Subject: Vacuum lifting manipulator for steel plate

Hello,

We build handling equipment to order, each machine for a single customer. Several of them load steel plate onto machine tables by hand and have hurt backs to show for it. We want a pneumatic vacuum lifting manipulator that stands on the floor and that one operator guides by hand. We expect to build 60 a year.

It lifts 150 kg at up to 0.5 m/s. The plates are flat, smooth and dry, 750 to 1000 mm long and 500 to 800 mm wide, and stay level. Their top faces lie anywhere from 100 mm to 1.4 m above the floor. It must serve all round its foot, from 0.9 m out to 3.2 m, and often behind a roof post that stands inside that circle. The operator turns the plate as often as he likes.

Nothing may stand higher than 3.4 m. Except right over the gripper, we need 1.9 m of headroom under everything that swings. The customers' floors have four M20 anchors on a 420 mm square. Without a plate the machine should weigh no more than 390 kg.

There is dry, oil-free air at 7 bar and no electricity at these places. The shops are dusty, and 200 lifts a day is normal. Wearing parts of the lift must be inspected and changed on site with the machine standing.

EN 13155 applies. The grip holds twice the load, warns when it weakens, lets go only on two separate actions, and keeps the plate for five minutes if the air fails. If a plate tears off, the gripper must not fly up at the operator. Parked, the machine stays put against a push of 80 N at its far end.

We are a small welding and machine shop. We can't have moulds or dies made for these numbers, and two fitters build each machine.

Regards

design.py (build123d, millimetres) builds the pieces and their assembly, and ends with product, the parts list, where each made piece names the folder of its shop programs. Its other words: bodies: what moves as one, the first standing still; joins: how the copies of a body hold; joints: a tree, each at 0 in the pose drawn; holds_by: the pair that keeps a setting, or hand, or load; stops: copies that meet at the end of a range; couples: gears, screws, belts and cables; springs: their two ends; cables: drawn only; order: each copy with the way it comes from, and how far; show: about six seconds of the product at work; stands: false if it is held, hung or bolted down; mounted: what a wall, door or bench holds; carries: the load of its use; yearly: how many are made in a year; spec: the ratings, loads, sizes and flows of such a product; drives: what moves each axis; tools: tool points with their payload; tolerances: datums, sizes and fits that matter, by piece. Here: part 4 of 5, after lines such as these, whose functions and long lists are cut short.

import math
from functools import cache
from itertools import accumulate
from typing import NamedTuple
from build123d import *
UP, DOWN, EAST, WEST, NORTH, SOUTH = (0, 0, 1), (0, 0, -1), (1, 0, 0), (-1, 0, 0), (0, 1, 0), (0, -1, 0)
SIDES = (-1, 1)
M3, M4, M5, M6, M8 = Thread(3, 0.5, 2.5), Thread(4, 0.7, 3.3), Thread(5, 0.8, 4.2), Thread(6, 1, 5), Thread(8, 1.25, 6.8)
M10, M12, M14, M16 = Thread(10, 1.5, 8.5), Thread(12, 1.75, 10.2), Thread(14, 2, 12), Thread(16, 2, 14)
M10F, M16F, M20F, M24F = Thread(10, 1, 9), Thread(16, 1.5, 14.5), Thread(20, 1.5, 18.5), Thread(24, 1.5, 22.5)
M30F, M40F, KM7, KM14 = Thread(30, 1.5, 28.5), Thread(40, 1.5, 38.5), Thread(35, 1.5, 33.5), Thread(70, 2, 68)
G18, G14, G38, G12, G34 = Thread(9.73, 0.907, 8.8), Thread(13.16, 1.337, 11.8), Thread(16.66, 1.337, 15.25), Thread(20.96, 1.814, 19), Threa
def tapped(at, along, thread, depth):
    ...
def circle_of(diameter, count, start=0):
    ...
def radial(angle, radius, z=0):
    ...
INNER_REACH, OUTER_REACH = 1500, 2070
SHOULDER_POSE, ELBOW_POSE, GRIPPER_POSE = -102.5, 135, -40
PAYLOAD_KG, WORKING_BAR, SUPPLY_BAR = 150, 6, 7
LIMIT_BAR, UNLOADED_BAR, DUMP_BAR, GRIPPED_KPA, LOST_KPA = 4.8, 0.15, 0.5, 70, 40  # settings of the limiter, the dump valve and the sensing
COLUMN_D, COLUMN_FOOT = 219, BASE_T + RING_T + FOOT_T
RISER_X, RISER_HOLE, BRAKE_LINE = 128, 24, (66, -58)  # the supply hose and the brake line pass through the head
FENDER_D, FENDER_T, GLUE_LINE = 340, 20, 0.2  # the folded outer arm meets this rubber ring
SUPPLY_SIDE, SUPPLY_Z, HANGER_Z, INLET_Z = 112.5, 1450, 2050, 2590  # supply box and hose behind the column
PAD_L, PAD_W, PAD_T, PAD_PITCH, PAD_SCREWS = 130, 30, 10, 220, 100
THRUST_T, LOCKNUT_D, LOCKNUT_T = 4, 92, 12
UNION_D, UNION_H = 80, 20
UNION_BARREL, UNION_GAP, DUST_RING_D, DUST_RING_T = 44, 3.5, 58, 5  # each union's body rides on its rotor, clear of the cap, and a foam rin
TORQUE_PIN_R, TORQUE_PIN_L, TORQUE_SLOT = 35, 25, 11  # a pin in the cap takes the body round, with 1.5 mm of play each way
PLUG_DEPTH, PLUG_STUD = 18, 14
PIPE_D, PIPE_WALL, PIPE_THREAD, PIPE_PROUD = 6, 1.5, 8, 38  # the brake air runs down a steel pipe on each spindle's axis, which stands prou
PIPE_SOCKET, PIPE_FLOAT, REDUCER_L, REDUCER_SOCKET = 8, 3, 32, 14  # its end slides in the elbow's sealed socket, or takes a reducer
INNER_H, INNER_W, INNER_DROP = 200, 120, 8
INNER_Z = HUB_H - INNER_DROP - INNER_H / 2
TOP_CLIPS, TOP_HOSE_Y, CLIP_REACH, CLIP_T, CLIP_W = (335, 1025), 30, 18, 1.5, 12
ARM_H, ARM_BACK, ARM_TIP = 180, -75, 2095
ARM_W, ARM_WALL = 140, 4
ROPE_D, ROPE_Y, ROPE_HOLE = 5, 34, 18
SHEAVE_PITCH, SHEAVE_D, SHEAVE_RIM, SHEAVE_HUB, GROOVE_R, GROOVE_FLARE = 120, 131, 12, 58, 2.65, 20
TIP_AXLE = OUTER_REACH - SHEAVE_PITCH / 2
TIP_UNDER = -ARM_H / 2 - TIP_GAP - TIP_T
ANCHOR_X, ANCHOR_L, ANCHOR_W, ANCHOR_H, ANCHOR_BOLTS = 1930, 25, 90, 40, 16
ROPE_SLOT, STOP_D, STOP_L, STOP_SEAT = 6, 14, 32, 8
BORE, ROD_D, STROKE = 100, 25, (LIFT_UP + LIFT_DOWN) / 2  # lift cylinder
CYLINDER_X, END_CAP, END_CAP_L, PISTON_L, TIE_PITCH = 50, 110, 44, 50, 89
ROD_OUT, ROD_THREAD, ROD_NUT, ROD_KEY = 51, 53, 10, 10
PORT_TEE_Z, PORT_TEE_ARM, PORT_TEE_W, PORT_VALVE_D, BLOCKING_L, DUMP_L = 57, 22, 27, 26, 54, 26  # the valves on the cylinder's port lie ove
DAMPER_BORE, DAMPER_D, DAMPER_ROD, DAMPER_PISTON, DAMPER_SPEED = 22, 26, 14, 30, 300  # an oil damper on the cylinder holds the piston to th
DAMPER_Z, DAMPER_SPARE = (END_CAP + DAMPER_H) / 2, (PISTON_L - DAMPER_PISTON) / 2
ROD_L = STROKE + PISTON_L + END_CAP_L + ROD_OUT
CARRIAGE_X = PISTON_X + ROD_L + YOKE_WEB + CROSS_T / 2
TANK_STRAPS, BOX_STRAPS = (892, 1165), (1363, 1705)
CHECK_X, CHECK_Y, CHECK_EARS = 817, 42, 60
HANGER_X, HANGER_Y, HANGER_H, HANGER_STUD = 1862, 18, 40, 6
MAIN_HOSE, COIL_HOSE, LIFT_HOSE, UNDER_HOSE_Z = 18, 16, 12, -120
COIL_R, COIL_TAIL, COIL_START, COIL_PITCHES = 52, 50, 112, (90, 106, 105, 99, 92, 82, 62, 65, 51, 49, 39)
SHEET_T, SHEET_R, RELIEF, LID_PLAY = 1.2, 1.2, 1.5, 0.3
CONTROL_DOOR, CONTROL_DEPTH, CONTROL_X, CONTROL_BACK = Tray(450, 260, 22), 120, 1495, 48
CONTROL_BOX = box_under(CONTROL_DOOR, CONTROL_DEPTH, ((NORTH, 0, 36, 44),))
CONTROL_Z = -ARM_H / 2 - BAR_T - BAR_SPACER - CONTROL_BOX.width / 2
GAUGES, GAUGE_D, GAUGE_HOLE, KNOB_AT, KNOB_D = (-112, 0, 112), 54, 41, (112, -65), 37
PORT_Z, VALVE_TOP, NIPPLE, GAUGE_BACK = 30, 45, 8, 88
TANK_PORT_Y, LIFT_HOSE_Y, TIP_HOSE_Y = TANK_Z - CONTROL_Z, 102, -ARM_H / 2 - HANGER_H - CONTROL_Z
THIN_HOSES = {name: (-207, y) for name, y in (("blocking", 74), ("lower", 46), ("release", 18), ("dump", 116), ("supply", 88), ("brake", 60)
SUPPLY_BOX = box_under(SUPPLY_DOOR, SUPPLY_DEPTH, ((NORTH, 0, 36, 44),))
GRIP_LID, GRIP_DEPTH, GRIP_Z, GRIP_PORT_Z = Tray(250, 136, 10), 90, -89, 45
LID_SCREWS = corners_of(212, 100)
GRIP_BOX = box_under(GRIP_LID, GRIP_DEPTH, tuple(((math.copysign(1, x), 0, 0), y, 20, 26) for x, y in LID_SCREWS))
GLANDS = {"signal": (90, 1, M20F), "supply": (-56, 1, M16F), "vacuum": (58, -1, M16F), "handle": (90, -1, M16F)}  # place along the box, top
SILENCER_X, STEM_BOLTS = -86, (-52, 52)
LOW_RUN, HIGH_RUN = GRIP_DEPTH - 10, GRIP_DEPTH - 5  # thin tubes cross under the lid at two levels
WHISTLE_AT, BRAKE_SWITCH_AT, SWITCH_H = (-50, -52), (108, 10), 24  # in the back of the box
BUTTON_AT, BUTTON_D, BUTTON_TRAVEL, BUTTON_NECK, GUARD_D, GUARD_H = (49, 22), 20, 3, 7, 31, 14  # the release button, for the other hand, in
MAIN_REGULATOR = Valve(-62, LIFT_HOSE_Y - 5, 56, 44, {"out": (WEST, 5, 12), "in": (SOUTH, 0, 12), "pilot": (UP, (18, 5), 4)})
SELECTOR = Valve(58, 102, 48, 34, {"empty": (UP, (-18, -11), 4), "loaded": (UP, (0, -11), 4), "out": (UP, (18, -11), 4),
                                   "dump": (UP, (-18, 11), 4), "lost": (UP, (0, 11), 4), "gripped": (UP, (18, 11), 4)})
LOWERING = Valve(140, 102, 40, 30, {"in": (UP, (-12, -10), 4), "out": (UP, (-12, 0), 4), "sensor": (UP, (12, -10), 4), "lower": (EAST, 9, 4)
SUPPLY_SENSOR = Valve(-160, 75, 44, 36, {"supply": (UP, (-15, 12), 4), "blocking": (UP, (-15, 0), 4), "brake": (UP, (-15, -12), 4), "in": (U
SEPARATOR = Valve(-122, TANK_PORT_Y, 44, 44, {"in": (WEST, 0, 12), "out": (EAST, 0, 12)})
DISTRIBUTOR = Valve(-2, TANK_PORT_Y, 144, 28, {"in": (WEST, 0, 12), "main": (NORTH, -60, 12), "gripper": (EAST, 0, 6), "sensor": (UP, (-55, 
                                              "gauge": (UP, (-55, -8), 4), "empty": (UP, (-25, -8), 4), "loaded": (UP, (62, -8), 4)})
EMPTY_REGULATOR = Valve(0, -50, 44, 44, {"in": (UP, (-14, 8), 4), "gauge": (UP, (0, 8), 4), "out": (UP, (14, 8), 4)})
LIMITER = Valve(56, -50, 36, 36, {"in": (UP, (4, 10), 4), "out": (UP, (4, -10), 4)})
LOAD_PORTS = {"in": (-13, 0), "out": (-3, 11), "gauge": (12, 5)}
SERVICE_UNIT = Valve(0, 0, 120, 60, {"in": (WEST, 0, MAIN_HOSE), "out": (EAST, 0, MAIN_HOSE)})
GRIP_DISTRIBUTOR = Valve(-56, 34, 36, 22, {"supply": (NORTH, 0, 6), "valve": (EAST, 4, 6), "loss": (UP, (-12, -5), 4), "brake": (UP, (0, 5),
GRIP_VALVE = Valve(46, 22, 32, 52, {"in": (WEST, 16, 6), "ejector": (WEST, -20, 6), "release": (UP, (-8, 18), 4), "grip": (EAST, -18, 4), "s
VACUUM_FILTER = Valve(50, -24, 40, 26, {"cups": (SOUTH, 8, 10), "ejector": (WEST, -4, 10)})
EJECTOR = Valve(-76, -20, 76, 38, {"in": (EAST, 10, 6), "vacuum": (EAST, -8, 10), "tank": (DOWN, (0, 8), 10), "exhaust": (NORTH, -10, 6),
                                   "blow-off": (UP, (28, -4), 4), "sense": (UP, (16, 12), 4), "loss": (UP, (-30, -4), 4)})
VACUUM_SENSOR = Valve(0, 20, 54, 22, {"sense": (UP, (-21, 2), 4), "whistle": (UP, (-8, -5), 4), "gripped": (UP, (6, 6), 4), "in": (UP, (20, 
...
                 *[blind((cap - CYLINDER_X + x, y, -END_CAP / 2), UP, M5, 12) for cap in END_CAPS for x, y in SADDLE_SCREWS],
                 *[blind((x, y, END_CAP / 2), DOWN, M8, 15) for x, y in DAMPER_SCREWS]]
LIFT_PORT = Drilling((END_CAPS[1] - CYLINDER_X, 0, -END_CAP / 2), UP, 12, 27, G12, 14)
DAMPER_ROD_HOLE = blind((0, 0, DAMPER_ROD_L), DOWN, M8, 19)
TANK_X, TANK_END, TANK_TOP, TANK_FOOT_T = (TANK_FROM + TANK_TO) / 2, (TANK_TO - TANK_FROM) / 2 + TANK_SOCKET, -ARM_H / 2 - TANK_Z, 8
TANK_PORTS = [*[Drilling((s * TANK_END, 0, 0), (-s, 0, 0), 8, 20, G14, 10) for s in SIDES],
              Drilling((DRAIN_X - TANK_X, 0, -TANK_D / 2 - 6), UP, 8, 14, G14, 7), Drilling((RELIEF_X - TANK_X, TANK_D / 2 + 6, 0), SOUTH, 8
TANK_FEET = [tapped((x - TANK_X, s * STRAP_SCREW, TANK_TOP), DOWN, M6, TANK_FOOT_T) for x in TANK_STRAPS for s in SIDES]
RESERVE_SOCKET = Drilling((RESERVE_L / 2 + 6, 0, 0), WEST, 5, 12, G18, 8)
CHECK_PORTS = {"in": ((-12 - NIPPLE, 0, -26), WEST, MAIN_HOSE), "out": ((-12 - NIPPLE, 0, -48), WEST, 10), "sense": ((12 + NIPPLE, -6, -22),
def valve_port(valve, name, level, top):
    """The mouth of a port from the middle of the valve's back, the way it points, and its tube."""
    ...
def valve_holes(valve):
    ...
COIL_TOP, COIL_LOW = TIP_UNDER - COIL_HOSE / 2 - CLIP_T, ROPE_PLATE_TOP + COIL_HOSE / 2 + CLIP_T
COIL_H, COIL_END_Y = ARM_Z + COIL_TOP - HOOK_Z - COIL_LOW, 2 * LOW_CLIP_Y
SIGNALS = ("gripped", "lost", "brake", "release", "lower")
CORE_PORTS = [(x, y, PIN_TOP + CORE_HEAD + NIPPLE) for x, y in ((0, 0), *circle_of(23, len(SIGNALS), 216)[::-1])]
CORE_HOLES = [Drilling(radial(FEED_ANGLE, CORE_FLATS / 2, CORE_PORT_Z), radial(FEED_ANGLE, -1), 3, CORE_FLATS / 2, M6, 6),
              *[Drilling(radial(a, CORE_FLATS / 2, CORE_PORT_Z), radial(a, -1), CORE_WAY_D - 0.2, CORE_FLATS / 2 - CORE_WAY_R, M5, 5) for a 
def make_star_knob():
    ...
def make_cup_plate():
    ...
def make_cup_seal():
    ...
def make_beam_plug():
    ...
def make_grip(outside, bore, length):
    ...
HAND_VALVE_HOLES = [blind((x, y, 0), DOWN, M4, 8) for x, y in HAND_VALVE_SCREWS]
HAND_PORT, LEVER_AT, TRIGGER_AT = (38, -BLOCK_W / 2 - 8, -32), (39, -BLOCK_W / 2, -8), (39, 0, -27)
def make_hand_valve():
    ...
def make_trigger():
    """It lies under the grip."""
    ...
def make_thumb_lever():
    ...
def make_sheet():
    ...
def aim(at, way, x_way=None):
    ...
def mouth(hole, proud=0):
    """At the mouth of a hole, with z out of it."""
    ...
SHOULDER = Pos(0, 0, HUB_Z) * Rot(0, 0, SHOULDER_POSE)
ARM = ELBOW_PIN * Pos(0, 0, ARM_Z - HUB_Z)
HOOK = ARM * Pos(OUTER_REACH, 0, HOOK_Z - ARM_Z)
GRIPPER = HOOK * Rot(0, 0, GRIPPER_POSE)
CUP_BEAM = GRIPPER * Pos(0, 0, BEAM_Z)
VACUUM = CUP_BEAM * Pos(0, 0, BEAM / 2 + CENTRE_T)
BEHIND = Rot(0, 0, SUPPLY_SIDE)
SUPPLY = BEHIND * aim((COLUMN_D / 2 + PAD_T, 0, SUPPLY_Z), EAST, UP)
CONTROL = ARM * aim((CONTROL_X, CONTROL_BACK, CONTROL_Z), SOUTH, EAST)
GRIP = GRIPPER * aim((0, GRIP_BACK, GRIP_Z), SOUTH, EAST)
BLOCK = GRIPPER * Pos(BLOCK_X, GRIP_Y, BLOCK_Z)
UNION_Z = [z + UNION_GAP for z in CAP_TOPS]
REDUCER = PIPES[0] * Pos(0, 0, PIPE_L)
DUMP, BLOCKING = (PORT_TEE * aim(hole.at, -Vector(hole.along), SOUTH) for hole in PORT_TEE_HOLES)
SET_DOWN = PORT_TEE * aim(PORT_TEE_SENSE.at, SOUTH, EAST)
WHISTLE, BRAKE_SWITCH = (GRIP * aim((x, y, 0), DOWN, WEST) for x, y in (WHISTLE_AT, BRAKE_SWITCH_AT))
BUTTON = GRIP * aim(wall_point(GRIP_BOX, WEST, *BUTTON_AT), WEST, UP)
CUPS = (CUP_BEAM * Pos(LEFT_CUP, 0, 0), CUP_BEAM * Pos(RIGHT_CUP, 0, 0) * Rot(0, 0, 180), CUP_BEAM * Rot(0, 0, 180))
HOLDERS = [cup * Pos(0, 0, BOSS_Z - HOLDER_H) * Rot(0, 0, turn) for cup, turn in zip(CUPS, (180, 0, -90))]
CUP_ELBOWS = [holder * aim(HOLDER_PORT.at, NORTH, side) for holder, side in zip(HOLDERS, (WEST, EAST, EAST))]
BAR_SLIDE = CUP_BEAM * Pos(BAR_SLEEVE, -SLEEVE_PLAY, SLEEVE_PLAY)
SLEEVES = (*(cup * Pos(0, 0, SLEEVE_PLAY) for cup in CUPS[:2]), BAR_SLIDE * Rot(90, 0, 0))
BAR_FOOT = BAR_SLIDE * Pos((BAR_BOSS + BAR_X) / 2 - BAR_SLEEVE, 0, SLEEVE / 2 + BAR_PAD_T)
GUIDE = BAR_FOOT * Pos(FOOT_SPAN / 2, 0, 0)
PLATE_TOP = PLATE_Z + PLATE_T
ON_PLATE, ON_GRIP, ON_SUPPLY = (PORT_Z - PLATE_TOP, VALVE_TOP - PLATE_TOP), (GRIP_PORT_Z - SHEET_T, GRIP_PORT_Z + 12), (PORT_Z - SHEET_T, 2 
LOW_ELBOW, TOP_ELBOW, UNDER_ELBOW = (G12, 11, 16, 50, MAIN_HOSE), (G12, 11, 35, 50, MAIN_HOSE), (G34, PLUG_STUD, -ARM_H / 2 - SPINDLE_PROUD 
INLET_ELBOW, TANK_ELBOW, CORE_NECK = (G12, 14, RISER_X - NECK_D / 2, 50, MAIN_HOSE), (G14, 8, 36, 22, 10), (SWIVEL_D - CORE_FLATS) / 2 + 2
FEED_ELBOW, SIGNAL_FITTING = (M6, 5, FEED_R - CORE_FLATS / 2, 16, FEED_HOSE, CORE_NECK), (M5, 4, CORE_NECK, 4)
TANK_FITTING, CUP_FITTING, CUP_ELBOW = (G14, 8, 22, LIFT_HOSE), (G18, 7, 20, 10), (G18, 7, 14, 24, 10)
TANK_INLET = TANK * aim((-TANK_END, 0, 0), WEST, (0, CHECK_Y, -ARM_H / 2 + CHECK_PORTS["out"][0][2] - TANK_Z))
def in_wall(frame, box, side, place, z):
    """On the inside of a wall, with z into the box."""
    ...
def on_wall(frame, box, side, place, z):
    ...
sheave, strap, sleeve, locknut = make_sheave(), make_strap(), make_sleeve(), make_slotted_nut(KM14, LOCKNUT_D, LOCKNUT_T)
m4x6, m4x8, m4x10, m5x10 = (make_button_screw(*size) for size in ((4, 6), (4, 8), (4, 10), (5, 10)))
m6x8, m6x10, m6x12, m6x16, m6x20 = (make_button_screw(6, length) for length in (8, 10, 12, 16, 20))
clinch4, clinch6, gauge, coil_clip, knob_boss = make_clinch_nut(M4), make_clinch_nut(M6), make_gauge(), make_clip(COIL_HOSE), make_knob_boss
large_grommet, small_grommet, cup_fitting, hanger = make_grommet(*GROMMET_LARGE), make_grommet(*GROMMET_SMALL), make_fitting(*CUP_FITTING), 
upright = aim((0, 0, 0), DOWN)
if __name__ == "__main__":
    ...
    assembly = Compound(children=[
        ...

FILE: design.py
        *[in_wall(GRIP, GRIP_BOX, (0, s, 0), x, GRIP_PORT_Z) * make_nut(16, 8) for x, s, thread in GLANDS.values() if thread == M16F],  # Gland nut
        in_wall(GRIP, GRIP_BOX, NORTH, GLANDS["signal"][0], GRIP_PORT_Z) * make_nut(20, 6),  # Signal gland nut-1
        on_wall(GRIP, GRIP_BOX, NORTH, SILENCER_X, GRIP_PORT_Z) * make_silencer(),  # Silencer-1
        in_wall(GRIP, GRIP_BOX, NORTH, SILENCER_X, GRIP_PORT_Z) * make_nut(10, 5),  # Silencer nut-1
        WHISTLE * make_whistle(),  # Whistle-1
        BRAKE_SWITCH * make_brake_switch(),  # Brake switch-1
        *[place * make_nut(10, 5) for place in (WHISTLE * Pos(0, 0, -SHEET_T) * upright, BRAKE_SWITCH)],  # Bulkhead nut
        BUTTON * make_release_valve(),  # Release valve-1
        BUTTON * make_release_button(),  # Release button-1
        BUTTON * make_button_guard(),  # Button guard-1
        GRIP * Pos(0, 0, GRIP_DEPTH) * Rot(0, 180, 0) * make_gripper_lid(),  # Gripper lid-1
        *[GRIP * aim((x, y, GRIP_BOX.height - SHEET_T), DOWN) * clinch4 for x, y in LID_SCREWS],  # Small clinch nut
        *[GRIP * Pos(x, y, GRIP_DEPTH) * m4x6 for x, y in LID_SCREWS],  # Lid screw
        BLOCK * make_handle_block(),  # Handle block-1
        *[BLOCK * mouth(hole, HANDLE_PLATE_T + SHEET_T) * m6x20 for hole in BLOCK_HOLES[:2]],  # Handle screw
        BLOCK * aim(HANDLE_ROOT, SLANT) * make_handle_bar(),  # Handle bar-1
        BLOCK * aim(HANDLE_ROOT + SLANT * 3, SLANT) * make_grip(HAND_GRIP_D, HANDLE_D, HANDLE_L - 3),  # Hand grip-1
        BLOCK * make_hand_valve(),  # Hand valve-1
        BLOCK * Pos(TRIGGER_AT) * make_trigger(),  # Trigger-1
        BLOCK * Pos(LEVER_AT) * Pos(0, -14, 0) * make_thumb_lever(),  # Thumb lever-1
        *[BLOCK * Pos(x, y, BLOCK_H) * make_cap_screw(4, 45) for x, y in HAND_VALVE_SCREWS],  # Hand valve screw

        VACUUM * Pos(0, 0, MANIFOLD_H) * make_coupling_plate(),  # Coupling plate-1
        VACUUM * make_vacuum_manifold(),  # Vacuum manifold-1
        VACUUM * mouth(MANIFOLD_HOLES[4]) * make_hex_bolt(8, 55, 5.3),  # Coupling bolt-1
        VACUUM * aim((0, MANIFOLD_NECK / 2, MANIFOLD_H - COUPLING_BOLT), NORTH) * make_nut(8, 6.8, 2.4),  # Coupling nut-1
        VACUUM * aim(MANIFOLD_HOLES[6].at, SOUTH, EAST) * make_tee(),  # Vacuum tee-1
        *[VACUUM * mouth(hole) * cup_fitting for hole in MANIFOLD_HOLES[5::2]],  # Vacuum fitting
        VACUUM * Pos(0, 0, -CENTRE_T) * make_centre_plate(),  # Centre plate-1
        *[VACUUM * mouth(hole, CENTRE_T) * make_cap_screw(6, 16) for hole in MANIFOLD_HOLES[:4]],  # Manifold screw
        CUP_BEAM * make_beam(),  # Beam-1
        *[CUP_BEAM * mouth(hole) * make_cap_screw(3, 6) for hole in STOP_HOLES],  # Stop screw
        *[CUP_BEAM * aim((s * BEAM_L / 2, 0, 0), (s, 0, 0), UP) * make_beam_plug() for s in SIDES],  # Beam plug
        *[place * sleeve for place in SLEEVES[:2]],  # Sleeve
        BAR_SLIDE * make_bar_sleeve(),  # Bar sleeve-1
        *[place * Pos(0, 0, SLEEVE / 2) * knob_boss for place in SLEEVES],  # Knob boss
        BAR_SLIDE * Pos(0, 0, SLEEVE / 2) * make_bar_pad(),  # Bar pad-1
        *[BAR_SLIDE * Pos(x, 0, BEAM / 2 - SLEEVE_PLAY + GIB_L) * make_set_screw(6, GIB_L) for x in GIB_SCREWS],  # Gib screw
        *[place * Pos(0, 0, BEAM / 2 - SLEEVE_PLAY + STAR_STUD) * make_star_knob() for place in SLEEVES],  # Star knob
        *[place * Pos(0, 0, z) * make_cup_boss() for place, z in zip(CUPS, (BOSS_Z, BOSS_Z, -BEAM / 2 - CUP_BOSS_H))],  # Cup boss
        CUPS[2] * Pos(0, 0, BOSS_Z) * make_ring(M16F.d + 1, CUP_BOSS_D + 2, -BEAM / 2 - CUP_BOSS_H - BOSS_Z),  # Cup washer-1
        *[place * make_cup_holder() for place in HOLDERS],  # Cup holder
        *[place * Pos(0, 0, -CUP_RING_T) * make_ring(*CUP_RING, CUP_RING_T) for place in HOLDERS],  # Sealing ring
        *[place * make_elbow(*CUP_ELBOW) for place in CUP_ELBOWS],  # Cup elbow
        *[place * Pos(0, 0, CUP_Z) * make_cup_plate() for place in CUPS],  # Cup plate
        *[place * Pos(0, 0, CUP_Z) * make_cup_seal() for place in CUPS],  # Suction cup
        BAR_FOOT * make_bar_foot(),  # Bar foot-1
        BAR_FOOT * mouth(FOOT_HOLES[0]) * make_hex_bolt(8, 25, 5.3),  # Bar foot bolt-1
        GUIDE * make_guide_bar(),  # Guide bar-1
        GUIDE * Pos(0, 0, FOOT_H) * make_nut(14, 12.8),  # Bar nut-1
        GUIDE * Pos(0, 0, GUIDE_L - GUIDE_GRIP) * make_grip(GUIDE_D + 4, GUIDE_D, GUIDE_GRIP),  # Bar grip-1
        CUP_BEAM * Pos(SHEET_X, 0, CUP_Z) * make_sheet(),  # Sheet-1
    ])


# ---------------------------------------------------------------- product

def at(frame, *point):
    return [round(v, 3) for v in (frame * Pos(*point)).position]


def way(frame, direction):
    return [round(v, 6) for v in (frame * Pos(Vector(direction))).position - frame.position]


def copies(name, first, last=None):
    """copies("Pin", 3) is Pin-1 to Pin-3, copies("Pin", 2, 3) is Pin-2 and Pin-3."""
    return [f"{name}-{k}" for k in (range(first, last + 1) if last else range(1, first + 1))]


def single(*names):
    return [f"{name}-1" for name in names]


def put(names, frame=None, direction=UP, travel=60):
    step = {"put": [names] if isinstance(names, str) else names}
    return step | {"from": way(frame, direction), "travel": travel} if frame else step


def bring(names, frame, *moves):
    """Copies that come round a corner: the moves lead from their place outward."""
    return put(names) | {"path": [way(frame, move) for move in moves]}


def round_about(name, first, frame, places, rise):
    """Screws or nuts about a post, each brought in from its own side."""
    return [bring(f"{name}-{first + k}", frame, (0, 0, rise), Vector(x, y).normalized() * 400) for k, (x, y) in enumerate(places)]


def group(name, *steps):
    return {"group": name, "steps": list(steps)}


def both_sides(name, frame, first=1, travel=60):
    """Two copies, from -y and from +y."""
    return [put(f"{name}-{first + k}", frame, (0, s, 0), travel) for k, s in enumerate(SIDES)]


def made(name, material, finish, **more):
    return {name: {"folder": name.lower().replace(" ", "_"), "material": material, "finish": finish, **more}}


def bought(name, what, finish=None, material=None, grams=None, threads=None, **more):
    given = {"finish": finish, "material": material, "grams": grams, "threads": threads}
    return {name: {"bought": what, **{key: value for key, value in given.items() if value}, **more}}


def male(thread, start, end):
    return [{"male": True, "d": thread.d, "pitch": thread.pitch, "from": [0, 0, start], "to": [0, 0, end]}]


def female(*holes):
    return [{"male": False, "d": h.thread.d, "pitch": h.thread.pitch, "from": list(h.at), "to": list(Vector(h.at) + Vector(h.along) * h.thread_depth)} for h in holes]


def through(thread, start, end):
    return female(tapped((0, 0, start), UP, thread, end - start))


def valve(name, what, body, grams, finish="aluminium"):
    return bought(name, what, finish, "aluminium 6061-T6", grams, female(*valve_holes(body)))


def fitting(name, what, size, grams, finish="nickel"):
    return bought(name, what, finish, BRASS, grams, male(size[0], 0, -size[1]))


def hose(d, body, *corners, radius=None, finish="black rubber", last=None):
    """A hose along its corners, each bent to the radius; last: the body that its far end is on, if that is another."""
    radius, corners = radius or 3 * d + 1, [Vector(c) for c in corners]
    ways = [(b - a).normalized() for a, b in zip(corners, corners[1:])]
    stations = [(corners[0], ways[0])]
    for corner, before, after in zip(corners[1:], ways, ways[1:]):
        reach = radius * math.tan(math.radians(before.get_angle(after)) / 2)
        stations += [(corner - before * reach, before), (corner + after * reach, after)]
    stations.append((corners[-1], ways[-1]))
    stations = [s for s, following in zip(stations, stations[1:]) if (following[0] - s[0]).dot(s[1]) > 0.5] + stations[-1:]
    stations[0] = (corners[0], ways[0])
    bodies = [last if last and k > len(stations) / 2 else body for k in range(len(stations))]
    return {"d": d, "finish": finish, "through": [[b, [round(v, 2) for v in p], [round(v, 4) for v in w]] for b, (p, w) in zip(bodies, stations)]}


def along(frame, *points):
    return [at(frame, *point) for point in points]


def port(body, name, level=ON_PLATE, back=PLATE_TOP):
    """The mouth of a valve's port in its box."""
    return tuple(Vector(body.x, body.y, back) + Vector(valve_port(body, name, *level)[0]))


def grip_port(body, name):
    return port(body, name, ON_GRIP, SHEET_T)


def load_port(name):
    return KNOB_AT[0] + LOAD_PORTS[name][0], KNOB_AT[1] + LOAD_PORTS[name][1], GAUGE_BACK


def thin(body, *corners):
    return hose(4, body, *corners, finish="blue plastic")


def across(start, end, level, *via):
    """The corners between two ports that face the door or the back, across at that level."""
    return [start, *[(x, y, level) for x, y, *_ in (start, *via, end)], end]


def pilot(*route):
    return thin("outer arm", *along(CONTROL, *across(*route)))


def grip_pilot(start, end, *via, level=LOW_RUN):
    return thin("gripper", *along(GRIP, *across(start, end, level, *via)))


def link(d, body, frame, start, end, axis=0, lead=0.25):
    """A tube between two ports that face each other along that axis."""
    step = Vector(*[(b - a) * lead * (k == axis) for k, (a, b) in enumerate(zip(start, end))])
    bends = [] if (Vector(end) - Vector(start) - step / lead).length < 0.01 else [Vector(start) + step, Vector(end) - step]
    return hose(d, body, *along(frame, *[tuple(p) for p in (start, *bends, end)]), finish="blue plastic")


def tip_core(name):
    """Where a signal core leaves the tip hose in the control box."""
    y, z = circle_of(FEED_HOSE + 4.4, len(SIGNALS))[SIGNALS.index(name)]
    return CORES_X, TIP_HOSE_Y + y, PORT_Z + z


def tip_pilot(name, rise, level, end, *via):
    """A signal core that rises at x = rise, and goes across to its port."""
    x, y, z = tip_core(name)
    return thin("outer arm", *along(CONTROL, (x, y, z), *across((rise, y, z), end, level, *via)))


def arm_pilot(name, start, level, *rest, before=(), via=()):
    """A thin tube from a port in the control box, or from the corners before that place, through the box's back, and along its lane over the reservoir."""
    (x, y), lane = THIN_HOSES[name], LANES[name]
    return hose(4, "outer arm", *along(CONTROL, *before, *across(start, (x, y, CONTROL_BACK - lane - 12), level, *via)), at(ARM, TANK_STRAPS[1] + 35, lane, LIFT_HOSE_Z), *rest)


def from_lane(lane, end):
    """The corners from a lane into a port that faces it."""
    return at(ARM, (ARM.inverse() * Pos(end)).position.X, lane, LIFT_HOSE_Z), end


def gland_core(gland, k, count):
    """Where a core leaves its hose inside a gland of the gripper box."""
    x, s, _ = GLANDS[gland]
    dx, dz = circle_of(4.05 / math.sin(math.pi / count), count, 90)[k]
    return x + dx, s * (GRIP_BOX.width / 2 - GLAND_STUD), GRIP_PORT_Z + dz


def to_gland(start, core, rise, *via, level=LOW_RUN):
    """A thin tube from a port that faces the lid, down at y = rise, into a gland."""
    return thin("gripper", *along(GRIP, *across(start, (core[0], rise, core[2]), level, *via), core))


def side_to_gland(start, core):
    return thin("gripper", *along(GRIP, start, (core[0], *start[1:]), (core[0], (2 * start[1] + 3 * core[1]) / 5, core[2]), core))


def rope(y):
    r = SHEAVE_PITCH / 2
    wrap = lambda body, x, angles: [[body, at(ARM, x + r * math.cos(a), y, r * math.sin(a)), way(ARM, (math.sin(a), 0, -math.cos(a)))] for a in map(math.radians, angles)]
    return {"d": ROPE_D, "finish": "steel", "through": [
        ["outer arm", at(ARM, ANCHOR_X + ANCHOR_L / 2 - STOP_SEAT, y, -r), way(ARM, WEST)], ["outer arm", at(ARM, ANCHOR_X - ANCHOR_L / 2, y, -r), way(ARM, WEST)],
        *wrap("carriage", CARRIAGE_X, range(270, 89, -45)), *wrap("outer arm", TIP_AXLE, (90, 45, 0)),
        ["outer arm", at(ARM, OUTER_REACH, y, TIP_UNDER), list(DOWN)], ["rope block", at(HOOK, 0, y, ROPE_PLATE_TOP + TERMINAL_H), list(DOWN)]]}


def coil_core(k):
    """A core of the coil, from its end round to its port on the swivel; the supply (0) lies in the middle."""
    d, (x, y, z) = 4 if k else FEED_HOSE, CORE_PORTS[k]
    dx, dz = circle_of(FEED_HOSE + 4.4, len(SIGNALS), 180)[k - 1] if k else (0, 0)
    start, top = (dx - COIL_R, COIL_END_Y, COIL_LOW + dz), z + 20 + dx + dz
    return hose(d, "rope block", *along(HOOK, start, (start[0], COIL_END_Y + 31 + 2 * dx, start[2]), (x - 16, y / 2 + 23, top), (x, y, top), (x, y, z)), finish="blue plastic")


def signal_core(angle):
    """A core from its fitting on the swivel's rotor, round the housing and up into the sleeve."""
    side, rank = math.copysign(1, angle), abs(angle) // SIGNAL_ANGLES.step
    x, y, z = Vector(SIGNAL_SLEEVE) + Vector(radial(180 - 72 * side * rank, 3.45))
    bends = [[], [radial(angle, 52)], [radial(angle, 58), radial(angle / 2, 60), radial(angle / 4, 76)]][rank]
    corners = [radial(angle, CORE_FLATS / 2 + CORE_NECK), *bends, (x, y, 0)]
    return hose(4, "gripper", *along(GRIPPER, *[(a, b, CORE_PORT_Z) for a, b, _ in corners], (x, y, z)))


def cup_port(k, lead=0):
    """So far in front of the mouth of a cup's elbow."""
    return at(CUP_ELBOWS[k], CUP_ELBOW[3] + lead, 0, CUP_ELBOW[2])


def arch(d, start, gland, top):
    """From beside the swivel over to its gland."""
    x, y, z = start
    return along(GRIPPER, (x, y, z), (x, y, z + 3 * d + 2), (GLANDS[gland][0], GRIP_Y, z + 3 * d + 2), (GLANDS[gland][0], GRIP_Y, GRIP_Z + top))


ELBOW_FOLD = 180 - math.degrees(math.asin((FENDER_D + ARM_W) / 2 / INNER_REACH))  # from straight, either way, until the outer arm meets the fender
ELBOW_RANGE = [round(s * ELBOW_FOLD - ELBOW_POSE, 2) for s in SIDES]
CUP_OUT = BEAM_STOP - CAP_HEADS[3][0] / 2 - SLEEVE_L / 2

PISTON_FORCE = round(math.pi / 4 * (BORE ** 2 - ROD_D ** 2) * LIMIT_BAR / 10)

S355, S235, DC01, C45, FREE = "structural steel S355", "mild steel S235", "steel DC01", "steel C45", "free-cutting steel 11SMnPb30"
ALLOY, STAINLESS, ALU, BRASS, ACETAL = "alloy steel 42CrMo4", "stainless steel 304", "aluminium 6061-T6", "brass C360", "acetal (POM)"
GREY, ORANGE, ZINC, BLACK = "#aeb1a8 paint", "#dc8618 paint", "zinc steel", "black plastic"
CONE, MAIN_CONE, BALL = "tapered roller bearing 32016 X", "tapered roller bearing 32020 X", "BEARING 6204"
UNION = "rotor-mounted two-passage rotary air union on ball bearings, with torque slot, G3/4 with face seal to G1/2, and M6 centre pipe to 4 mm, 10 bar"
CYLINDER = f"low-friction pneumatic cylinder, bore {BORE} mm, rod {ROD_D} mm, stroke {STROKE:.0f} mm, {WORKING_BAR} bar, side tapped between the tie rods, long rod thread with key socket, with end cushions"
OIL_DAMPER = f"hydraulic speed-regulating damper with side tank, bore {DAMPER_BORE} mm, rod {DAMPER_ROD} mm, stroke {STROKE + 2 * DAMPER_SPARE:.0f} mm, 6 kN, flow regulators sealed at {DAMPER_SPEED} mm/s both ways"
PUSH_BUTTON = "panel 3/2 push-button valve with spring return, normally shut, M24 x 1.5"
RACE, CORE = "double-row angular contact ball bearing 3907-2Z, 35 x 55 x 15", "six-passage low-torque rotary air union with metal seals, 0.06 N m, five M5 ports and one M6, M30 x 1.5 with thread lock"
SUCTION, HAND_VALVE = f"flat suction cup {CUP_D} mm, NBR on aluminium, G3/8", "twin 3/2 hand valve with sprung trigger and thumb lever, on a keyed three-pole socket"

LOCKED = ("Anchor screw", "Shoe screw", "Tip screw", "Keeper screw", "Clip screw", "Cover screw", "Check valve screw", "Rope screw", "Caliper screw", "Strap screw", "Stem screw",
          "Handle screw", "Pad screw", "Valve screw", "Plate screw", "Axle screw", "Flange screw", "Manifold screw", "Door screw", "Stop screw", "Bar foot bolt",
          "Disc screw", "Hatch screw", "Tank screw", "Gib screw", "Damper screw", "Yoke screw")

PIECES = [
    *[made(name, S355, GREY) for name in ("Base plate", "Foot ring", "Gusset", "Foot flange", "Column", "Head flange", "Head plate",
                                          "Shoulder housing", "Joint housing", "Inner arm", "Outer arm", "Shoulder disc", "Brake disc")],
    made("Shoulder spindle", ALLOY, GREY, threads=male(KM14, THREAD_Z + 5, SHOULDER_TOP)), made("Elbow spindle", S355, GREY, threads=male(KM14, THREAD_Z + 5, ELBOW_TOP)),
    *[made(name, S235, GREY) for name in ("Box pad", "End cover", "Hatch cover", "Brake bracket", "Brake stand")],
    *[made(name, DC01, GREY) for name in ("Supply box", "Supply door", "Control box", "Control door", "Gripper box", "Gripper lid")],
    *[made(name, S235, ZINC) for name in ("Thrust washer", "Tip bracket", "Strap", "Rope anchor")],
    *[made(name, C45, ZINC) for name in ("Crosshead", "Damper yoke", "Sheave", "Tip axle", "Rope plate")],
    *[made(name, FREE, ZINC) for name in ("Shoe spacer", "Tip spacer", "Carriage keeper", "Tip keeper", "Axle cap")],
    *[made(name, ALU, "aluminium") for name in ("Shoulder cap", "Elbow cap", "Cylinder saddle", "Box bar", "Vacuum manifold")],
    *[made(name, S235, ORANGE) for name in ("Stem", "Stem flange", "Stem pad", "Handle arm", "Handle plate", "Coupling plate", "Centre plate", "Beam", "Sleeve", "Bar sleeve", "Knob boss", "Bar pad")],
    made("Cup boss", S235, ORANGE, threads=female(CUP_BOSS_HOLE)),
    made("Cup holder", FREE, ZINC, threads=male(M16F, HOLDER_H + HOLDER_RELIEF, HOLDER_H + HOLDER_STUD) + male(G38, -HOLDER_RELIEF, -HOLDER_NOSE)),
    made("Brake pipe", STAINLESS, "steel", threads=male(M6, 0, PIPE_THREAD + 2)),
    made("Bar foot", S235, ZINC, threads=female(FOOT_HOLES[1])), made("Guide bar", ALLOY, ZINC, threads=male(M14, 0, GUIDE_THREAD)),
    made("Axle collar", FREE, "blackened steel"), made("Guide shoe", ACETAL, "white plastic"), made("Rope bush", ACETAL, BLACK), made("Fender", "rubber NR", "black rubber"),
    made("Legend plate", "acrylic", "white plastic"),
    made("Mounting plate", "galvanised steel DX51D", ZINC), made("Swivel pin", C45, "nickel", threads=male(KM7, PIN_END, RACE_Z - 0.5) + female(PIN_SOCKET)), made("Swivel housing", FREE, "blackened steel"),
    made("Handle block", ALU, "black paint", threads=female(BLOCK_HOLES[-1])), made("Handle bar", ALU, "black paint", threads=male(M12, -3, -HANDLE_STUD)),

    *[bought(name, what + " with thread lock" * (name in LOCKED)) for name, what in {
        "Hatch screw": "ISO7380 M4x6", "Tank screw": "ISO7380 M6x10", "Gib screw": "ISO4026 M6x12", "Lanyard nut": "ISO7040 M5", "Bulkhead nut": "ISO4035 M10x1",
        "Pad screw": "ISO7380 M6x10", "Valve screw": "ISO7380 M4x8",
        "Disc screw": "ISO7380 M6x20", "Cap screw": "ISO7380 M6x16", "Damper screw": "ISO4762 M8x30", "Yoke screw": "ISO4762 M8x35", "Clip screw": "ISO7380 M6x8", "Cover screw": "ISO7380 M4x10",
        "Saddle screw": "ISO10642 M5x40", "Cylinder bolt": "ISO7380 M10x50", "Rod nut": "ISO4035 M20x1.5", "Shoe screw": "ISO10642 M5x20", "Anchor screw": "ISO7380 M10x20",
        "Axle screw": "ISO10642 M8x20", "Keeper screw": "ISO7380 M5x10", "Tip screw": "ISO7380 M4x8", "Large clinch nut": "CLINCH M6", "Small clinch nut": "CLINCH M4",
        "Rope screw": "ISO4762 M4x12", "Caliper screw": "ISO4762 M8x50", "Check valve screw": "ISO7380 M4x8", "Strap screw": "ISO7380 M6x12", "Box screw": "ISO10642 M6x25",
        "Door screw": "ISO7380 M4x6", "Standoff": "STANDOFF M5x10", "Plate screw": "ISO7380 M5x10", "Terminal nut": "ISO4035 M10", "Flange screw": "ISO4762 M6x16",
        "Stem screw": "ISO7380 M6x8", "Gland nut": "ISO4035 M16x1.5", "Silencer nut": "ISO4035 M10x1", "Lid screw": "ISO7380 M4x6",
        "Handle screw": "ISO7380 M6x20", "Hand valve screw": "ISO4762 M4x45", "Coupling bolt": "ISO4017 M8x55", "Coupling nut": "ISO7040 M8", "Manifold screw": "ISO4762 M6x16",
        "Stop screw": "ISO4762 M3x6", "Bar foot bolt": "ISO4017 M8x25", "Bar nut": "ISO4032 M14", "Inner ring": BALL, "Outer ring": BALL}.items()],
    *[bought(name, f"ISO4762 M16x{length} class 12.9, tightened to 250 N m", "blackened steel") for name, length in (("Foot screw", 35), ("Head screw", 50), ("Spindle screw", 55))],
    bought("Bearing cone", CONE, "steel", "bearing steel 100Cr6", 830), bought("Bearing cup", CONE, "steel", "bearing steel 100Cr6", 440),
    bought("Main bearing cone", MAIN_CONE, "steel", "bearing steel 100Cr6", 1290), bought("Main bearing cup", MAIN_CONE, "steel", "bearing steel 100Cr6", 610),
    bought("Swivel inner ring", RACE, "steel", "bearing steel 100Cr6", 65), bought("Swivel outer ring", RACE, "steel", "bearing steel 100Cr6", 55),
    bought("Swivel stator", CORE, "steel", STAINLESS, 200, male(M30F, PIN_TOP, PIN_TOP - CORE_STUD)), bought("Swivel rotor", CORE, "steel", STAINLESS, 100, female(*CORE_HOLES)),
    bought("Shaft seal", "shaft seal DIN 3760 100 x 125 x 12", "black rubber", "rubber NBR", 80), bought("Shoulder seal", "shaft seal DIN 3760 120 x 150 x 12", "black rubber", "rubber NBR", 110),
    bought("Locknut", "locknut KM14, M70 x 2, with thread lock", "steel", C45, 240, through(KM14, 0, LOCKNUT_T)), bought("Swivel nut", "locknut KM7, M35 x 1.5, with thread lock", "steel", C45, 70, through(KM7, 0, SMALL_NUT_T)),
    bought("Swivel washer", "support washer DIN 988 35 x 45 x 2.5", "steel", "spring steel", 12), bought("Sealing ring", "sealing ring DIN 7603 17 x 23 for G3/8", "aluminium", "aluminium 1050-H14", 1),
    bought("Tab washer", "tab washer MB7 DIN 5406", "steel", DC01, 11), bought("Spindle tab washer", "tab washer MB14 DIN 5406", "steel", DC01, 33),
    bought("Circlip", "circlip DIN 472 47 x 1.75", "blackened steel", "spring steel", 8, flexible=True),
    bought("Union rotor", UNION, "steel", STAINLESS, 230, male(G34, 0, -PLUG_STUD) + female(PIPE_HOLE)), bought("Union body", UNION, "#3a3b3d paint", ALU, 290, through(G12, UNION_H - 12, UNION_H)),
    bought("Torque pin", f"headless screw with shank ISO 2342 M8 x {TORQUE_PIN_L}, with thread lock", ZINC, FREE, 9, male(M8, 0, -M8.d)),
    bought("Dust ring", f"self-adhesive foam ring {UNION_BARREL} x {DUST_RING_D} x {DUST_RING_T}", "black rubber", "foam", 1), bought("Pipe reducer", "reducer, 6 mm compression to 4 mm push-in", "nickel", BRASS, 24),
    bought("Cylinder barrel", CYLINDER, "aluminium", ALU, 7600, female(*END_CAP_HOLES, LIFT_PORT)), bought("Piston rod", CYLINDER, "chrome", C45, 4500, male(M20F, ROD_L, ROD_L + ROD_THREAD)),
    bought("Damper barrel", OIL_DAMPER, "blackened steel", S355, 3900), bought("Damper rod", OIL_DAMPER, "chrome", C45, 1150, female(DAMPER_ROD_HOLE)),
    bought("Reservoir", "air reservoir 7 l, 11 bar, with two feet", "#0b47a0 paint", S235, 4900, female(*TANK_PORTS, *TANK_FEET)),
    bought("Vacuum tank", "vacuum tank 1 l with foot, 10 mm push-in port and G1/8 socket", "aluminium", "aluminium 5052-H32", 360, female(RESERVE_SOCKET)),
    bought("Brake caliper", "floating spring-applied disc brake caliper, released by air at 5 bar, braking force 2.4 kN", "aluminium", ALU, 1500),
    bought("Rope stop", "screw-on cone end stop for 5 mm wire rope", "steel", "stainless steel 316", 32), bought("Rope terminal", f"swaged stud terminal M10 for 5 mm wire rope, swaged over {SWAGE_L} mm", "brass", C45, 29, male(M10, 8, -ROPE_PLATE_T)),
    bought("Coiled hose", "coiled polyurethane hose 16 mm, one 6 mm and five 4 mm cores, 12 turns", "black rubber", "TPU", 750), bought("Hose ferrule", "crimped ferrule for 16 mm hose", "nickel", BRASS, 40),
    bought("Lanyard eye", "crimped 6.6 mm eye for 2 mm wire rope", ZINC, S235, 1.5), bought("Door stud", "weld stud ISO 13918 M5 x 10", ZINC, S235, 2, male(M5, 1, 10)),
    bought("Hose clip", "P-clip 18 mm, rubber lined", "black rubber", DC01, 12), bought("Coil clip", "P-clip 16 mm, rubber lined", "black rubber", DC01, 11),
    bought("Hose hanger", "hose hanger 18 mm with M4 stud and thread lock", ZINC, S235, 30, male(M4, 0, -HANGER_STUD)),
    bought("Large grommet", "grommet for a 24 mm hole", "black rubber", "rubber EPDM", 2), bought("Small grommet", "grommet for a 9 mm hole", "black rubber", "rubber EPDM", 1),
    bought("Box washer", "washer DIN 7349 M6", ZINC, S235, 5), bought("Cup washer", "washer 17 x 28 x 2", ZINC, S235, 6),
    bought("Panel nut", "panel nut M24 x 1.5", BLACK, "PA6", 2, through(M24F, 0, 5)), bought("Gauge nut", "panel ring M40 x 1.5", BLACK, "PA6", 5, through(M40F, 0, 6)),
    bought("Gauge", "panel pressure gauge 50 mm, 0 to 10 bar", "white plastic", "ABS", 90, male(M40F, 0, NIPPLE + GAUGE_BACK - CONTROL_DEPTH)),
    bought("Vacuum gauge", "vacuum gauge 40 mm, 0 to -100 kPa, R1/8 with sealant", "white plastic", "ABS", 55, male(G18, 0, -7)),
    bought("Signal gland nut", "gland locknut M20 x 1.5", "nickel", BRASS, 20, through(M20F, 0, 6)),
    bought("Brake switch", "panel 3/2 toggle valve with detent, M10 x 1", BLACK, ALU, 45, male(M10F, -SHEET_T, 8)),
    bought("Release valve", PUSH_BUTTON, BLACK, ALU, 55, male(M24F, -SHEET_T, BUTTON_NECK)), bought("Release button", PUSH_BUTTON, BLACK, "PA6", 8),
    bought("Button guard", "guard ring M24 x 1.5 for a push button", BLACK, "PA6", 4, through(M24F, 0, BUTTON_NECK)),
    bought("Door lock", "screw lock M6 with square key", BLACK, "zinc", 30, male(M6, 0, -8)),
    bought("Load regulator", "panel precision regulator for the loaded balance, 0.1 to 8 bar", "aluminium", ALU, 160, male(M24F, -SHEET_T, 8)), bought("Regulator knob", "fluted push-on knob 37 mm", BLACK, "PA6", 20),
    bought("Check valve", "check valve G1/2 with sensing port", BLACK, ALU, 130),
    valve("Service unit", "lockable venting shut-off valve with 40 micron in-line filter, G1/2", SERVICE_UNIT, 850), valve("Mist separator", "mist separator 0.3 micron, G3/8", SEPARATOR, 320),
    valve("Distributor", "distributor block with push-in ports", DISTRIBUTOR, 300), valve("Gripper distributor", "small distributor block with push-in ports", GRIP_DISTRIBUTOR, 80),
    valve("Main regulator", "air-piloted precision regulator G3/8 with inlet throttle and throttling silencer", MAIN_REGULATOR, 400),
    valve("Selector valve", "double-piloted 3/2 memory valve with detent", SELECTOR, 120, BLACK), valve("Lowering valve", "air-piloted 3/2 valve, normally open, with exhaust throttle", LOWERING, 90, BLACK),
    valve("Supply sensing valve", "twin air-piloted 3/2 valve, normally shut", SUPPLY_SENSOR, 120, BLACK),
    valve("Empty regulator", "precision regulator for the empty balance, 0.1 to 4 bar", EMPTY_REGULATOR, 160), valve("Pressure limiter", f"tamper-proof preset regulator, {LIMIT_BAR} bar", LIMITER, 110),
    valve("Gripper valve", "double-piloted vacuum and blow-off valve with memory", GRIP_VALVE, 160), valve("Vacuum filter", "vacuum filter 10 mm", VACUUM_FILTER, 70),
    valve("Ejector", "air-saving multistage vacuum ejector with check valve and blow-off port, -80 kPa", EJECTOR, 200, BLACK),
    valve("Vacuum sensing valve", f"vacuum-operated 5/2 valve, set to -{GRIPPED_KPA} kPa", VACUUM_SENSOR, 80, BLACK), valve("Loss sensing valve", f"vacuum-operated 3/2 valve, normally open, set to -{LOST_KPA} kPa", LOSS_SENSOR, 50, BLACK),
    bought("Hand valve", HAND_VALVE, "#85888c paint", ALU, 190, female(*HAND_VALVE_HOLES)), bought("Trigger", HAND_VALVE, "#85888c paint", ALU, 40), bought("Thumb lever", HAND_VALVE, BLACK, "PA6", 30),
    bought("Cylinder tee", "long steel tee R1/2 with sealant to twice G3/8, with G1/8 sensing port", ZINC, FREE, 260, male(G12, 0, -12) + female(*PORT_TEE_HOLES, PORT_TEE_SENSE)),
    fitting("Load sensing valve", f"screw-in 3/2 diaphragm threshold valve R1/8 with sealant, open under {UNLOADED_BAR} bar, swivelling 4 mm ports", (G18, 6), 60, BLACK),
    fitting("Blocking valve", "screw-in air-piloted blocking and hose-burst valve R3/8 with sealant, with bleed, 12 mm", (G38, 10), 150),
    fitting("Dump valve", f"screw-in air-piloted quick exhaust valve R3/8 with sealant and silencer, keeps {DUMP_BAR} bar", (G38, 10), 90),
    fitting("Spindle plug", "bored-through compression fitting R3/4 with sealant, for 6 mm pipe", (G34, PLUG_STUD), 115), fitting("Inlet elbow", "long swivelling hose elbow R1/2 with sealant, 18 mm", INLET_ELBOW, 180),
    fitting("Inlet coupling", "bulkhead air coupling M24 x 1.5, 10 mm passage", (M24F, GLAND_STUD), 80),
    fitting("Shoulder hose elbow", "short swivelling hose elbow R1/2 with sealant, 18 mm", LOW_ELBOW, 120, "blackened steel"), fitting("Top hose elbow", "swivelling hose elbow R1/2 with sealant, 18 mm", TOP_ELBOW, 150, "blackened steel"),
    fitting("Under hose elbow", "swivelling dual-flow hose elbow G3/4 with face seal and long ferrule, O-ring socket for a 6 mm centre pipe, 18 mm and 4 mm", UNDER_ELBOW, 320, "blackened steel"),
    fitting("Reservoir elbow", "push-in elbow G1/4, 10 mm", TANK_ELBOW, 40, BLACK), fitting("Reservoir fitting", "push-in fitting G1/4, 12 mm", TANK_FITTING, 30),
    fitting("Drain valve", "drain valve G1/4", (G14, 6), 18, "blackened steel"), fitting("Relief valve", "relief valve G1/4, 10 bar", (G14, 6), 40, "brass"),
    fitting("Supply elbow", "long swivelling push-in elbow M6 with seal, 6 mm", FEED_ELBOW, 20, BLACK), fitting("Signal fitting", "round push-in fitting M5 with seal and inner hexagon, 4 mm", SIGNAL_FITTING, 7),
    fitting("Signal gland", "brass gland M20 for 10 to 14 mm", (M20F, GLAND_STUD), 45), fitting("Whistle", "bulkhead air whistle M10 x 1, 4 mm", (M10F, GLAND_STUD), 20, "brass"),
    fitting("Vacuum fitting", "push-in fitting R1/8 with sealant, 10 mm", CUP_FITTING, 16), fitting("Vacuum tee", "swivelling push-in tee R1/8 with sealant, 10 mm", (G18, 7), 25, BLACK),
    fitting("Cup elbow", "swivelling push-in elbow R1/8 with sealant, 10 mm", CUP_ELBOW, 22),
    fitting("Supply gland", "gland M16 for 4 to 6 mm", (M16F, GLAND_STUD), 30, BLACK), fitting("Hose gland", "gland M16 for 9 to 10 mm", (M16F, GLAND_STUD), 30, BLACK),
    fitting("Silencer", "bulkhead silencer M10 x 1", (M10F, GLAND_STUD), 18, "blackened steel"),
    bought("Star knob", "star knob DIN 6336 with stud M8 x 20", BLACK, "PA6-GF30", 35, male(M8, 0, -STAR_STUD)), bought("Beam plug", "ribbed tube plug 30 x 30", "#c8c8c4 plastic", "LDPE", 5),
    bought("Hand grip", "rubber grip for 22 mm", "black rubber", "rubber EPDM", 60), bought("Bar grip", "push-on grip for 14 mm", "#55575a plastic", "TPE", 14),
    bought("Cup plate", SUCTION, "aluminium", ALU, 280, through(G38, 7, CUP_H - CUP_RING_T)), bought("Suction cup", SUCTION, "black rubber", "rubber NBR", 65),
    bought("Sheet", f"steel plate {SHEET_L} x {SHEET_W} x {SHEET_THICK}", "#626366 paint", S235, 74600, prop=True),
]


def cup_set(k):
    return [f"{name}-{k}" for name in ("Knob boss", "Star knob", "Cup boss", "Cup holder", "Sealing ring", "Cup plate", "Suction cup", "Cup elbow")]


def hub_set(k):
    """What the top of the spindle of the shoulder (1) or the elbow (2) carries."""
    return [f"Bearing cone-{2 * k - 1}", f"Locknut-{k}", f"Spindle tab washer-{k}", f"Thrust washer-{k}", f"Union rotor-{k}", f"Brake pipe-{k}"]


CONTROL_NAMES = ("Main regulator", "Selector valve", "Lowering valve", "Supply sensing valve", "Mist separator", "Distributor", "Empty regulator", "Pressure limiter")
GRIP_NAMES = ("Gripper valve", "Vacuum filter", "Ejector", "Vacuum sensing valve", "Loss sensing valve", "Gripper distributor")
GRIP_SCREW = 3 + 2 * len(CONTROL_NAMES)  # the first valve screw in the gripper box

BODIES = {
    "column": single("Base plate", "Column", "Shoulder spindle", "Main bearing cone") + hub_set(1),
    "inner arm": [*single("Inner arm", "Shoulder housing", "Joint housing", "Main bearing cup", "Shoulder seal", "Shaft seal", "Shoulder disc", "Brake disc", "Shoulder cap", "Elbow cap", "Shoulder hose elbow", "Top hose elbow"),
                  *copies("Bearing cup", 3), *copies("Disc screw", 12), *copies("Cap screw", 8), *[copy for name in ("Union body", "Torque pin", "Dust ring", "Hose clip", "Clip screw") for copy in copies(name, 2)]],
    "outer arm": [*hub_set(2), *single("Outer arm", "Elbow spindle", "Under hose elbow", "Hatch cover", "Cylinder barrel", "Cylinder tee", "Blocking valve", "Dump valve", "Rope anchor", "Tip axle", "Tip spacer",
                                       "Tip keeper", "Tip bracket", "Coil clip", "Coiled hose", "Hose ferrule", "Brake bracket", "Brake caliper", "Check valve", "Reservoir", "Reservoir elbow", "Reservoir fitting",
                                       "Load sensing valve", "Damper barrel", "Drain valve", "Relief valve", "Control box", "Door lock", "Mounting plate", *CONTROL_NAMES, "Control door", "Load regulator", "Regulator knob"),
                  *[copy for name in ("End cover", "Cylinder saddle", "Anchor screw", "Rope stop", "Axle collar", "Axle cap", "Axle screw", "Keeper screw", "Tip screw", "Rope screw", "Rope bush", "Caliper screw",
                                      "Check valve screw", "Box bar", "Small clinch nut", "Door screw", "Door stud", "Lanyard nut") for copy in copies(name, 2)],
                  *[copy for name in ("Gauge", "Gauge nut", "Legend plate") for copy in copies(name, 3)],
                  *[copy for name in ("Cover screw", "Hatch screw", "Saddle screw", "Cylinder bolt", "Damper screw", "Strap", "Box washer", "Box screw", "Standoff", "Plate screw", "Lanyard eye") for copy in copies(name, 4)],
                  *copies("Inner ring", 3, 4), *copies("Large clinch nut", 6), *copies("Strap screw", 8), *copies("Large grommet", 2, 4), *copies("Small grommet", len(THIN_HOSES)), *copies("Valve screw", 3, GRIP_SCREW - 1),
                  "Bearing cone-2", "Clip screw-3", "Hose hanger-2", "Panel nut-2"],
    "carriage": [*single("Piston rod", "Rod nut", "Crosshead", "Damper rod", "Damper yoke", "Yoke screw"), *copies("Shoe screw", 4),
                 *[copy for name in ("Guide shoe", "Shoe spacer", "Carriage keeper", "Inner ring") for copy in copies(name, 2)]],
    **{f"sheave {k}": [f"Sheave-{k}", f"Outer ring-{k}", f"Circlip-{k}"] for k in range(1, 5)},
    "rope block": [*single("Rope plate", "Swivel pin", "Swivel inner ring", "Swivel washer", "Tab washer", "Swivel nut", "Swivel stator"), *copies("Rope terminal", 2), *copies("Terminal nut", 2), "Coil clip-2", "Clip screw-4"],
    # The sheet hangs on the cups by vacuum; the brake switch, the valves' knobs and the upright bar's sleeve move too, but have no joints here
    "gripper": [*single("Swivel housing", "Swivel outer ring", "Swivel rotor", "Supply elbow", "Release valve", "Button guard", "Stem", "Vacuum tank", "Vacuum gauge", "Gripper box", *GRIP_NAMES, "Silencer", "Silencer nut", "Whistle",
                        "Brake switch", "Gripper lid", "Handle block", "Handle bar", "Hand grip", "Hand valve", "Coupling plate", "Vacuum manifold", "Coupling bolt", "Coupling nut", "Vacuum tee", "Centre plate", "Beam",
                        "Signal gland", "Signal gland nut", "Supply gland", "Handle arm", "Handle plate", "Cup washer", "Bar sleeve", "Bar pad", "Bar foot", "Bar foot bolt", "Guide bar", "Bar nut", "Bar grip", "Sheet"),
                *[copy for name in ("Stem flange", "Stem pad", "Stem screw", "Tank screw", "Bulkhead nut", "Hose gland", "Handle screw", "Hand valve screw", "Vacuum fitting", "Stop screw", "Gib screw", "Beam plug")
                  for copy in copies(name, 2)],
                *copies("Signal fitting", len(SIGNALS)), *copies("Gland nut", 3), *copies("Lid screw", 4), *copies("Manifold screw", 4), *copies("Flange screw", 8),
                *copies("Valve screw", GRIP_SCREW, GRIP_SCREW + 2 * len(GRIP_NAMES) - 1), *copies("Small clinch nut", 5, 8), *cup_set(3)],
    "left cup": ["Sleeve-1", *cup_set(1)],
    "right cup": ["Sleeve-2", *cup_set(2)],
    "trigger": single("Trigger"),
    "thumb lever": single("Thumb lever"),
    "release button": single("Release button"),
}

WELDS = [  # MAG fillet welds all round, with a throat of 0.7 of the thinner wall, and two stud welds; their beads are left off
    ("Foot ring-1", "Base plate-1"), *[(gusset, other) for gusset in copies("Gusset", 4) for other in single("Base plate", "Foot ring")],
    ("Column-1", "Foot flange-1"), ("Column-1", "Head flange-1"), *[(pad, "Column-1") for pad in copies("Box pad", 2)], ("Brake stand-1", "Head plate-1"),
    *[("Inner arm-1", hub) for hub in single("Shoulder housing", "Joint housing")], ("Elbow spindle-1", "Outer arm-1"), ("Brake bracket-1", "Outer arm-1"),
    *[("Stem-1", other) for other in copies("Stem flange", 2) + copies("Stem pad", 2) + single("Handle arm")], ("Handle plate-1", "Handle arm-1"),
    ("Centre plate-1", "Beam-1"), ("Cup boss-3", "Beam-1"), ("Bar pad-1", "Bar sleeve-1"), ("Knob boss-3", "Bar sleeve-1"),
    *[(f"{boss}-{k}", f"Sleeve-{k}") for boss in ("Knob boss", "Cup boss") for k in (1, 2)], *[(stud, "Control door-1") for stud in copies("Door stud", 2)],
]
PRESSED = [
    *[(ring, "Shoulder housing-1") for ring in single("Main bearing cup", "Bearing cup", "Shoulder seal")], *[(ring, "Joint housing-1") for ring in copies("Bearing cup", 2, 3) + single("Shaft seal")],
    ("Main bearing cone-1", "Shoulder spindle-1"), *[(f"Outer ring-{k}", f"Sheave-{k}") for k in range(1, 5)], ("Rope plate-1", "Swivel pin-1"), ("Swivel outer ring-1", "Swivel housing-1"),
    ("Large clinch nut-1", "Tip bracket-1"), ("Large clinch nut-7", "Supply box-1"),
    *[(nut, "Control box-1") for nut in copies("Large clinch nut", 2, 6) + copies("Small clinch nut", 2) + copies("Standoff", 4)],
    *[(nut, "Supply box-1") for nut in copies("Small clinch nut", 3, 4)], *[(nut, "Gripper box-1") for nut in copies("Small clinch nut", 5, 8)],
    *[(plug, "Beam-1") for plug in copies("Beam plug", 2)], ("Hand grip-1", "Handle bar-1"), ("Bar grip-1", "Guide bar-1"), ("Regulator knob-1", "Load regulator-1"),
]

INNER_HOSE_Z = INNER_Z + INNER_H / 2 + MAIN_HOSE / 2 + CLIP_T
LOW_OUT, TOP_OUT, REDUCER_OUT = UNION_Z[0] + UNION_H + LOW_ELBOW[2], UNION_Z[1] + UNION_H + TOP_ELBOW[2], at(REDUCER, 0, 0, REDUCER_L - REDUCER_SOCKET)
CHECK_IN, CHECK_OUT, CHECK_SENSE = (tuple(Vector(CHECK_X, CHECK_Y, -ARM_H / 2) + Vector(CHECK_PORTS[name][0])) for name in ("in", "out", "sense"))
RISER_LOW, LIFT_HOSE_Z, LANES = COLUMN_D / 2 + PAD_T + PORT_Z, -END_CAP / 2 - PORT_TEE_Z, dict(zip(THIN_HOSES, range(55, 85, 5)))
BOX_LEFT, PORT_Y = CONTROL_X - CONTROL_BOX.length / 2, CONTROL_BACK - PORT_Z
CORES_X, GLAND_OUT, GLAND_IN = CONTROL_BOX.length / 2 - 12, GRIP_BOX.width / 2 + GLAND_H, GRIP_BOX.width / 2 - GLAND_STUD
CUP_PORT_Z, TEE_Y = BOSS_Z - HOLDER_H / 2, -MANIFOLD_D / 2 - TEE_Z
VACUUM_Z, VACUUM_OUT = BEAM / 2 + CENTRE_T + MANIFOLD_PORT, MANIFOLD_D / 2 + CUP_FITTING[2]
HAND_IN = (BLOCK_X + HAND_PORT[0], GRIP_Y + HAND_PORT[1], BLOCK_Z + HAND_PORT[2])
UNION_OUT, THIN_TOP_Y, THIN_TOP_Z = [z + UNION_PORT[2] for z in UNION_Z], TOP_HOSE_Y + MAIN_HOSE / 2 + CLIP_T + 2, INNER_Z + INNER_H / 2 + 2
UP_CORES = {name: gland_core("signal", k, len(SIGNALS)) for k, name in enumerate(("gripped", "lost", "release", "lower", "brake"))}
HAND_CORES = {name: gland_core("handle", k, 3) for k, name in enumerate(("feed", "grip", "lower"))}
SWITCH_AT = {name: (BRAKE_SWITCH_AT[0], BRAKE_SWITCH_AT[1] + y, -z) for name, (_, y, z) in SWITCH_PORTS.items()}
BUTTON_IN, BUTTON_OUT = (at(GRIP.inverse() * BUTTON, *tip) for tip in BUTTON_PORTS.values())
SIGNAL_SLEEVE = (SIGNAL_R, 0, CORE_PORT_Z + 22)

# Nothing is electric. The one supply is dry air at 7 to 8 bar:
#   inlet coupling > service unit > shoulder spindle and union > elbow union and spindle > check valve > reservoir > mist separator > distributor
#   lift:    distributor > main regulator > blocking valve on the port > rod side of the cylinder; the regulator's throttles keep the hook under 0.5 m/s
#   balance: empty regulator (0.4 bar), or limiter > load regulator (4.4 bar for 150 kg) > selector > lowering valve > pilot of the main regulator;
#            the limiter's 4.8 bar lift 110% of the payload at most, and the three gauges show supply, empty and loaded pressure
#   grip:    distributor > coil > swivel > gripper distributor > gripper valve > ejector > filter > manifold > three cups; the trigger sets the gripper valve
#   gripped: from -70 kPa (3.05 kN on the cups) the vacuum sensing valve sets the selector to loaded; it keeps that if the vacuum sags or the core is cut
#   lower:   the thumb lever, while it is held, makes the lowering valve bleed the pilot, and the load sinks onto its support; alone it lets nothing go
#   release: lever's air > load sensing valve on the port > release button > gripper valve, which vents the cups. That takes both hands, and a cylinder
#            under 0.15 bar (5.6 kg at the ropes): the bare gripper hangs at 0.38 bar, so gripper and sheet must rest. A cut tube leaves the load gripped
#   speed:   the oil damper holds the ropes to 0.6 m/s either way, with no signal. If 150 kg fall off, the gripper jerks to 1.6 m/s and is back at 0.6
#            within 140 mm; in use the damper drags 25 N at 0.2 m/s and 70 N at 0.5, of the 160 N that the limiter leaves
#   lost:    with less than -40 kPa (150 kg let go at -34) the loss sensing valve resets the selector to empty, and opens the dump valve down to 0.5 bar:
#            a bare gripper stops rising, and a sheet that still hangs sinks on the damper
#   vacuum:  behind the ejector's check valve lie the tank and its gauge; the ejector rests at -80 kPa, and the whistle sounds while the grip is on and under -70
#   brakes:  brake switch > coil > supply sensing valve > elbow caliper, and through both brake pipes and unions > shoulder caliper; without air they hold 245 and 360 N m
#   failure: if the supply fails, the supply sensing valve vents both brakes and shuts the blocking valve; the reservoir feeds ejector, whistle and hand valve,
#            and the thumb lever lets the load down through the bleed at 50 mm/s; if the lift hose bursts, the blocking valve shuts by itself to the same bleed
CABLES = [
    *[rope(s * ROPE_Y) for s in SIDES],  # steel wire ropes, swaged into their terminals; the plain ends are threaded up from the tip and take their stops under the hatch
    link(MAIN_HOSE, "column", SUPPLY, (-SUPPLY_BOX.length / 2 + GLAND_STUD - SHEET_T, 0, PORT_Z), port(SERVICE_UNIT, "in", ON_SUPPLY, SHEET_T)),
    hose(MAIN_HOSE, "column", at(SUPPLY, *port(SERVICE_UNIT, "out", ON_SUPPLY, SHEET_T)),
         *along(BEHIND, (RISER_LOW, 0, HANGER_Z + 40), (RISER_X, 0, HANGER_Z + 160), (RISER_X, 0, INLET_Z - INLET_ELBOW[3])), radius=300),
    hose(MAIN_HOSE, "inner arm", *along(SHOULDER, (LOW_ELBOW[3], 0, LOW_OUT), (110, 0, LOW_OUT), (TOP_CLIPS[0] - 60, TOP_HOSE_Y, INNER_HOSE_Z), (TOP_CLIPS[1] + 70, TOP_HOSE_Y, INNER_HOSE_Z),
                                        (INNER_REACH - 130, 0, TOP_OUT), (INNER_REACH - TOP_ELBOW[3], 0, TOP_OUT)), radius=400),
    hose(MAIN_HOSE, "outer arm", *along(ARM, (UNDER_ELBOW[3], 0, UNDER_HOSE_Z), (200, 0, UNDER_HOSE_Z), (CHECK_IN[0] - 60, *CHECK_IN[1:]), CHECK_IN), radius=600),

    hose(10, "outer arm", at(ARM, *CHECK_OUT), at(ARM, TANK_X - TANK_END - TANK_ELBOW[2], *CHECK_OUT[1:]), at(TANK_INLET, TANK_ELBOW[3], 0, TANK_ELBOW[2]), radius=30),
    link(LIFT_HOSE, "outer arm", CONTROL, (TANK_X + TANK_END + TANK_FITTING[2] - CONTROL_X, TANK_PORT_Y, CONTROL_BACK), port(SEPARATOR, "in")),
    link(LIFT_HOSE, "outer arm", CONTROL, port(SEPARATOR, "out"), port(DISTRIBUTOR, "in")),
    link(LIFT_HOSE, "outer arm", CONTROL, port(DISTRIBUTOR, "main"), port(MAIN_REGULATOR, "in"), axis=1),
    hose(LIFT_HOSE, "outer arm", at(CONTROL, *port(MAIN_REGULATOR, "out")), *along(ARM, (BOX_LEFT - 18, PORT_Y, CONTROL_Z + LIFT_HOSE_Y), (BOX_LEFT - 70, 0, LIFT_HOSE_Z)), at(BLOCKING, 0, 0, BLOCKING_L + NIPPLE)),
    arm_pilot("blocking", port(SUPPLY_SENSOR, "blocking"), 66, *from_lane(LANES["blocking"], at(BLOCKING, *pilot_port(BLOCKING_L)))),
    arm_pilot("lower", port(LOWERING, "sensor"), 82, *from_lane(LANES["lower"], at(SET_DOWN, *SET_DOWN_PORTS["lower"]))),
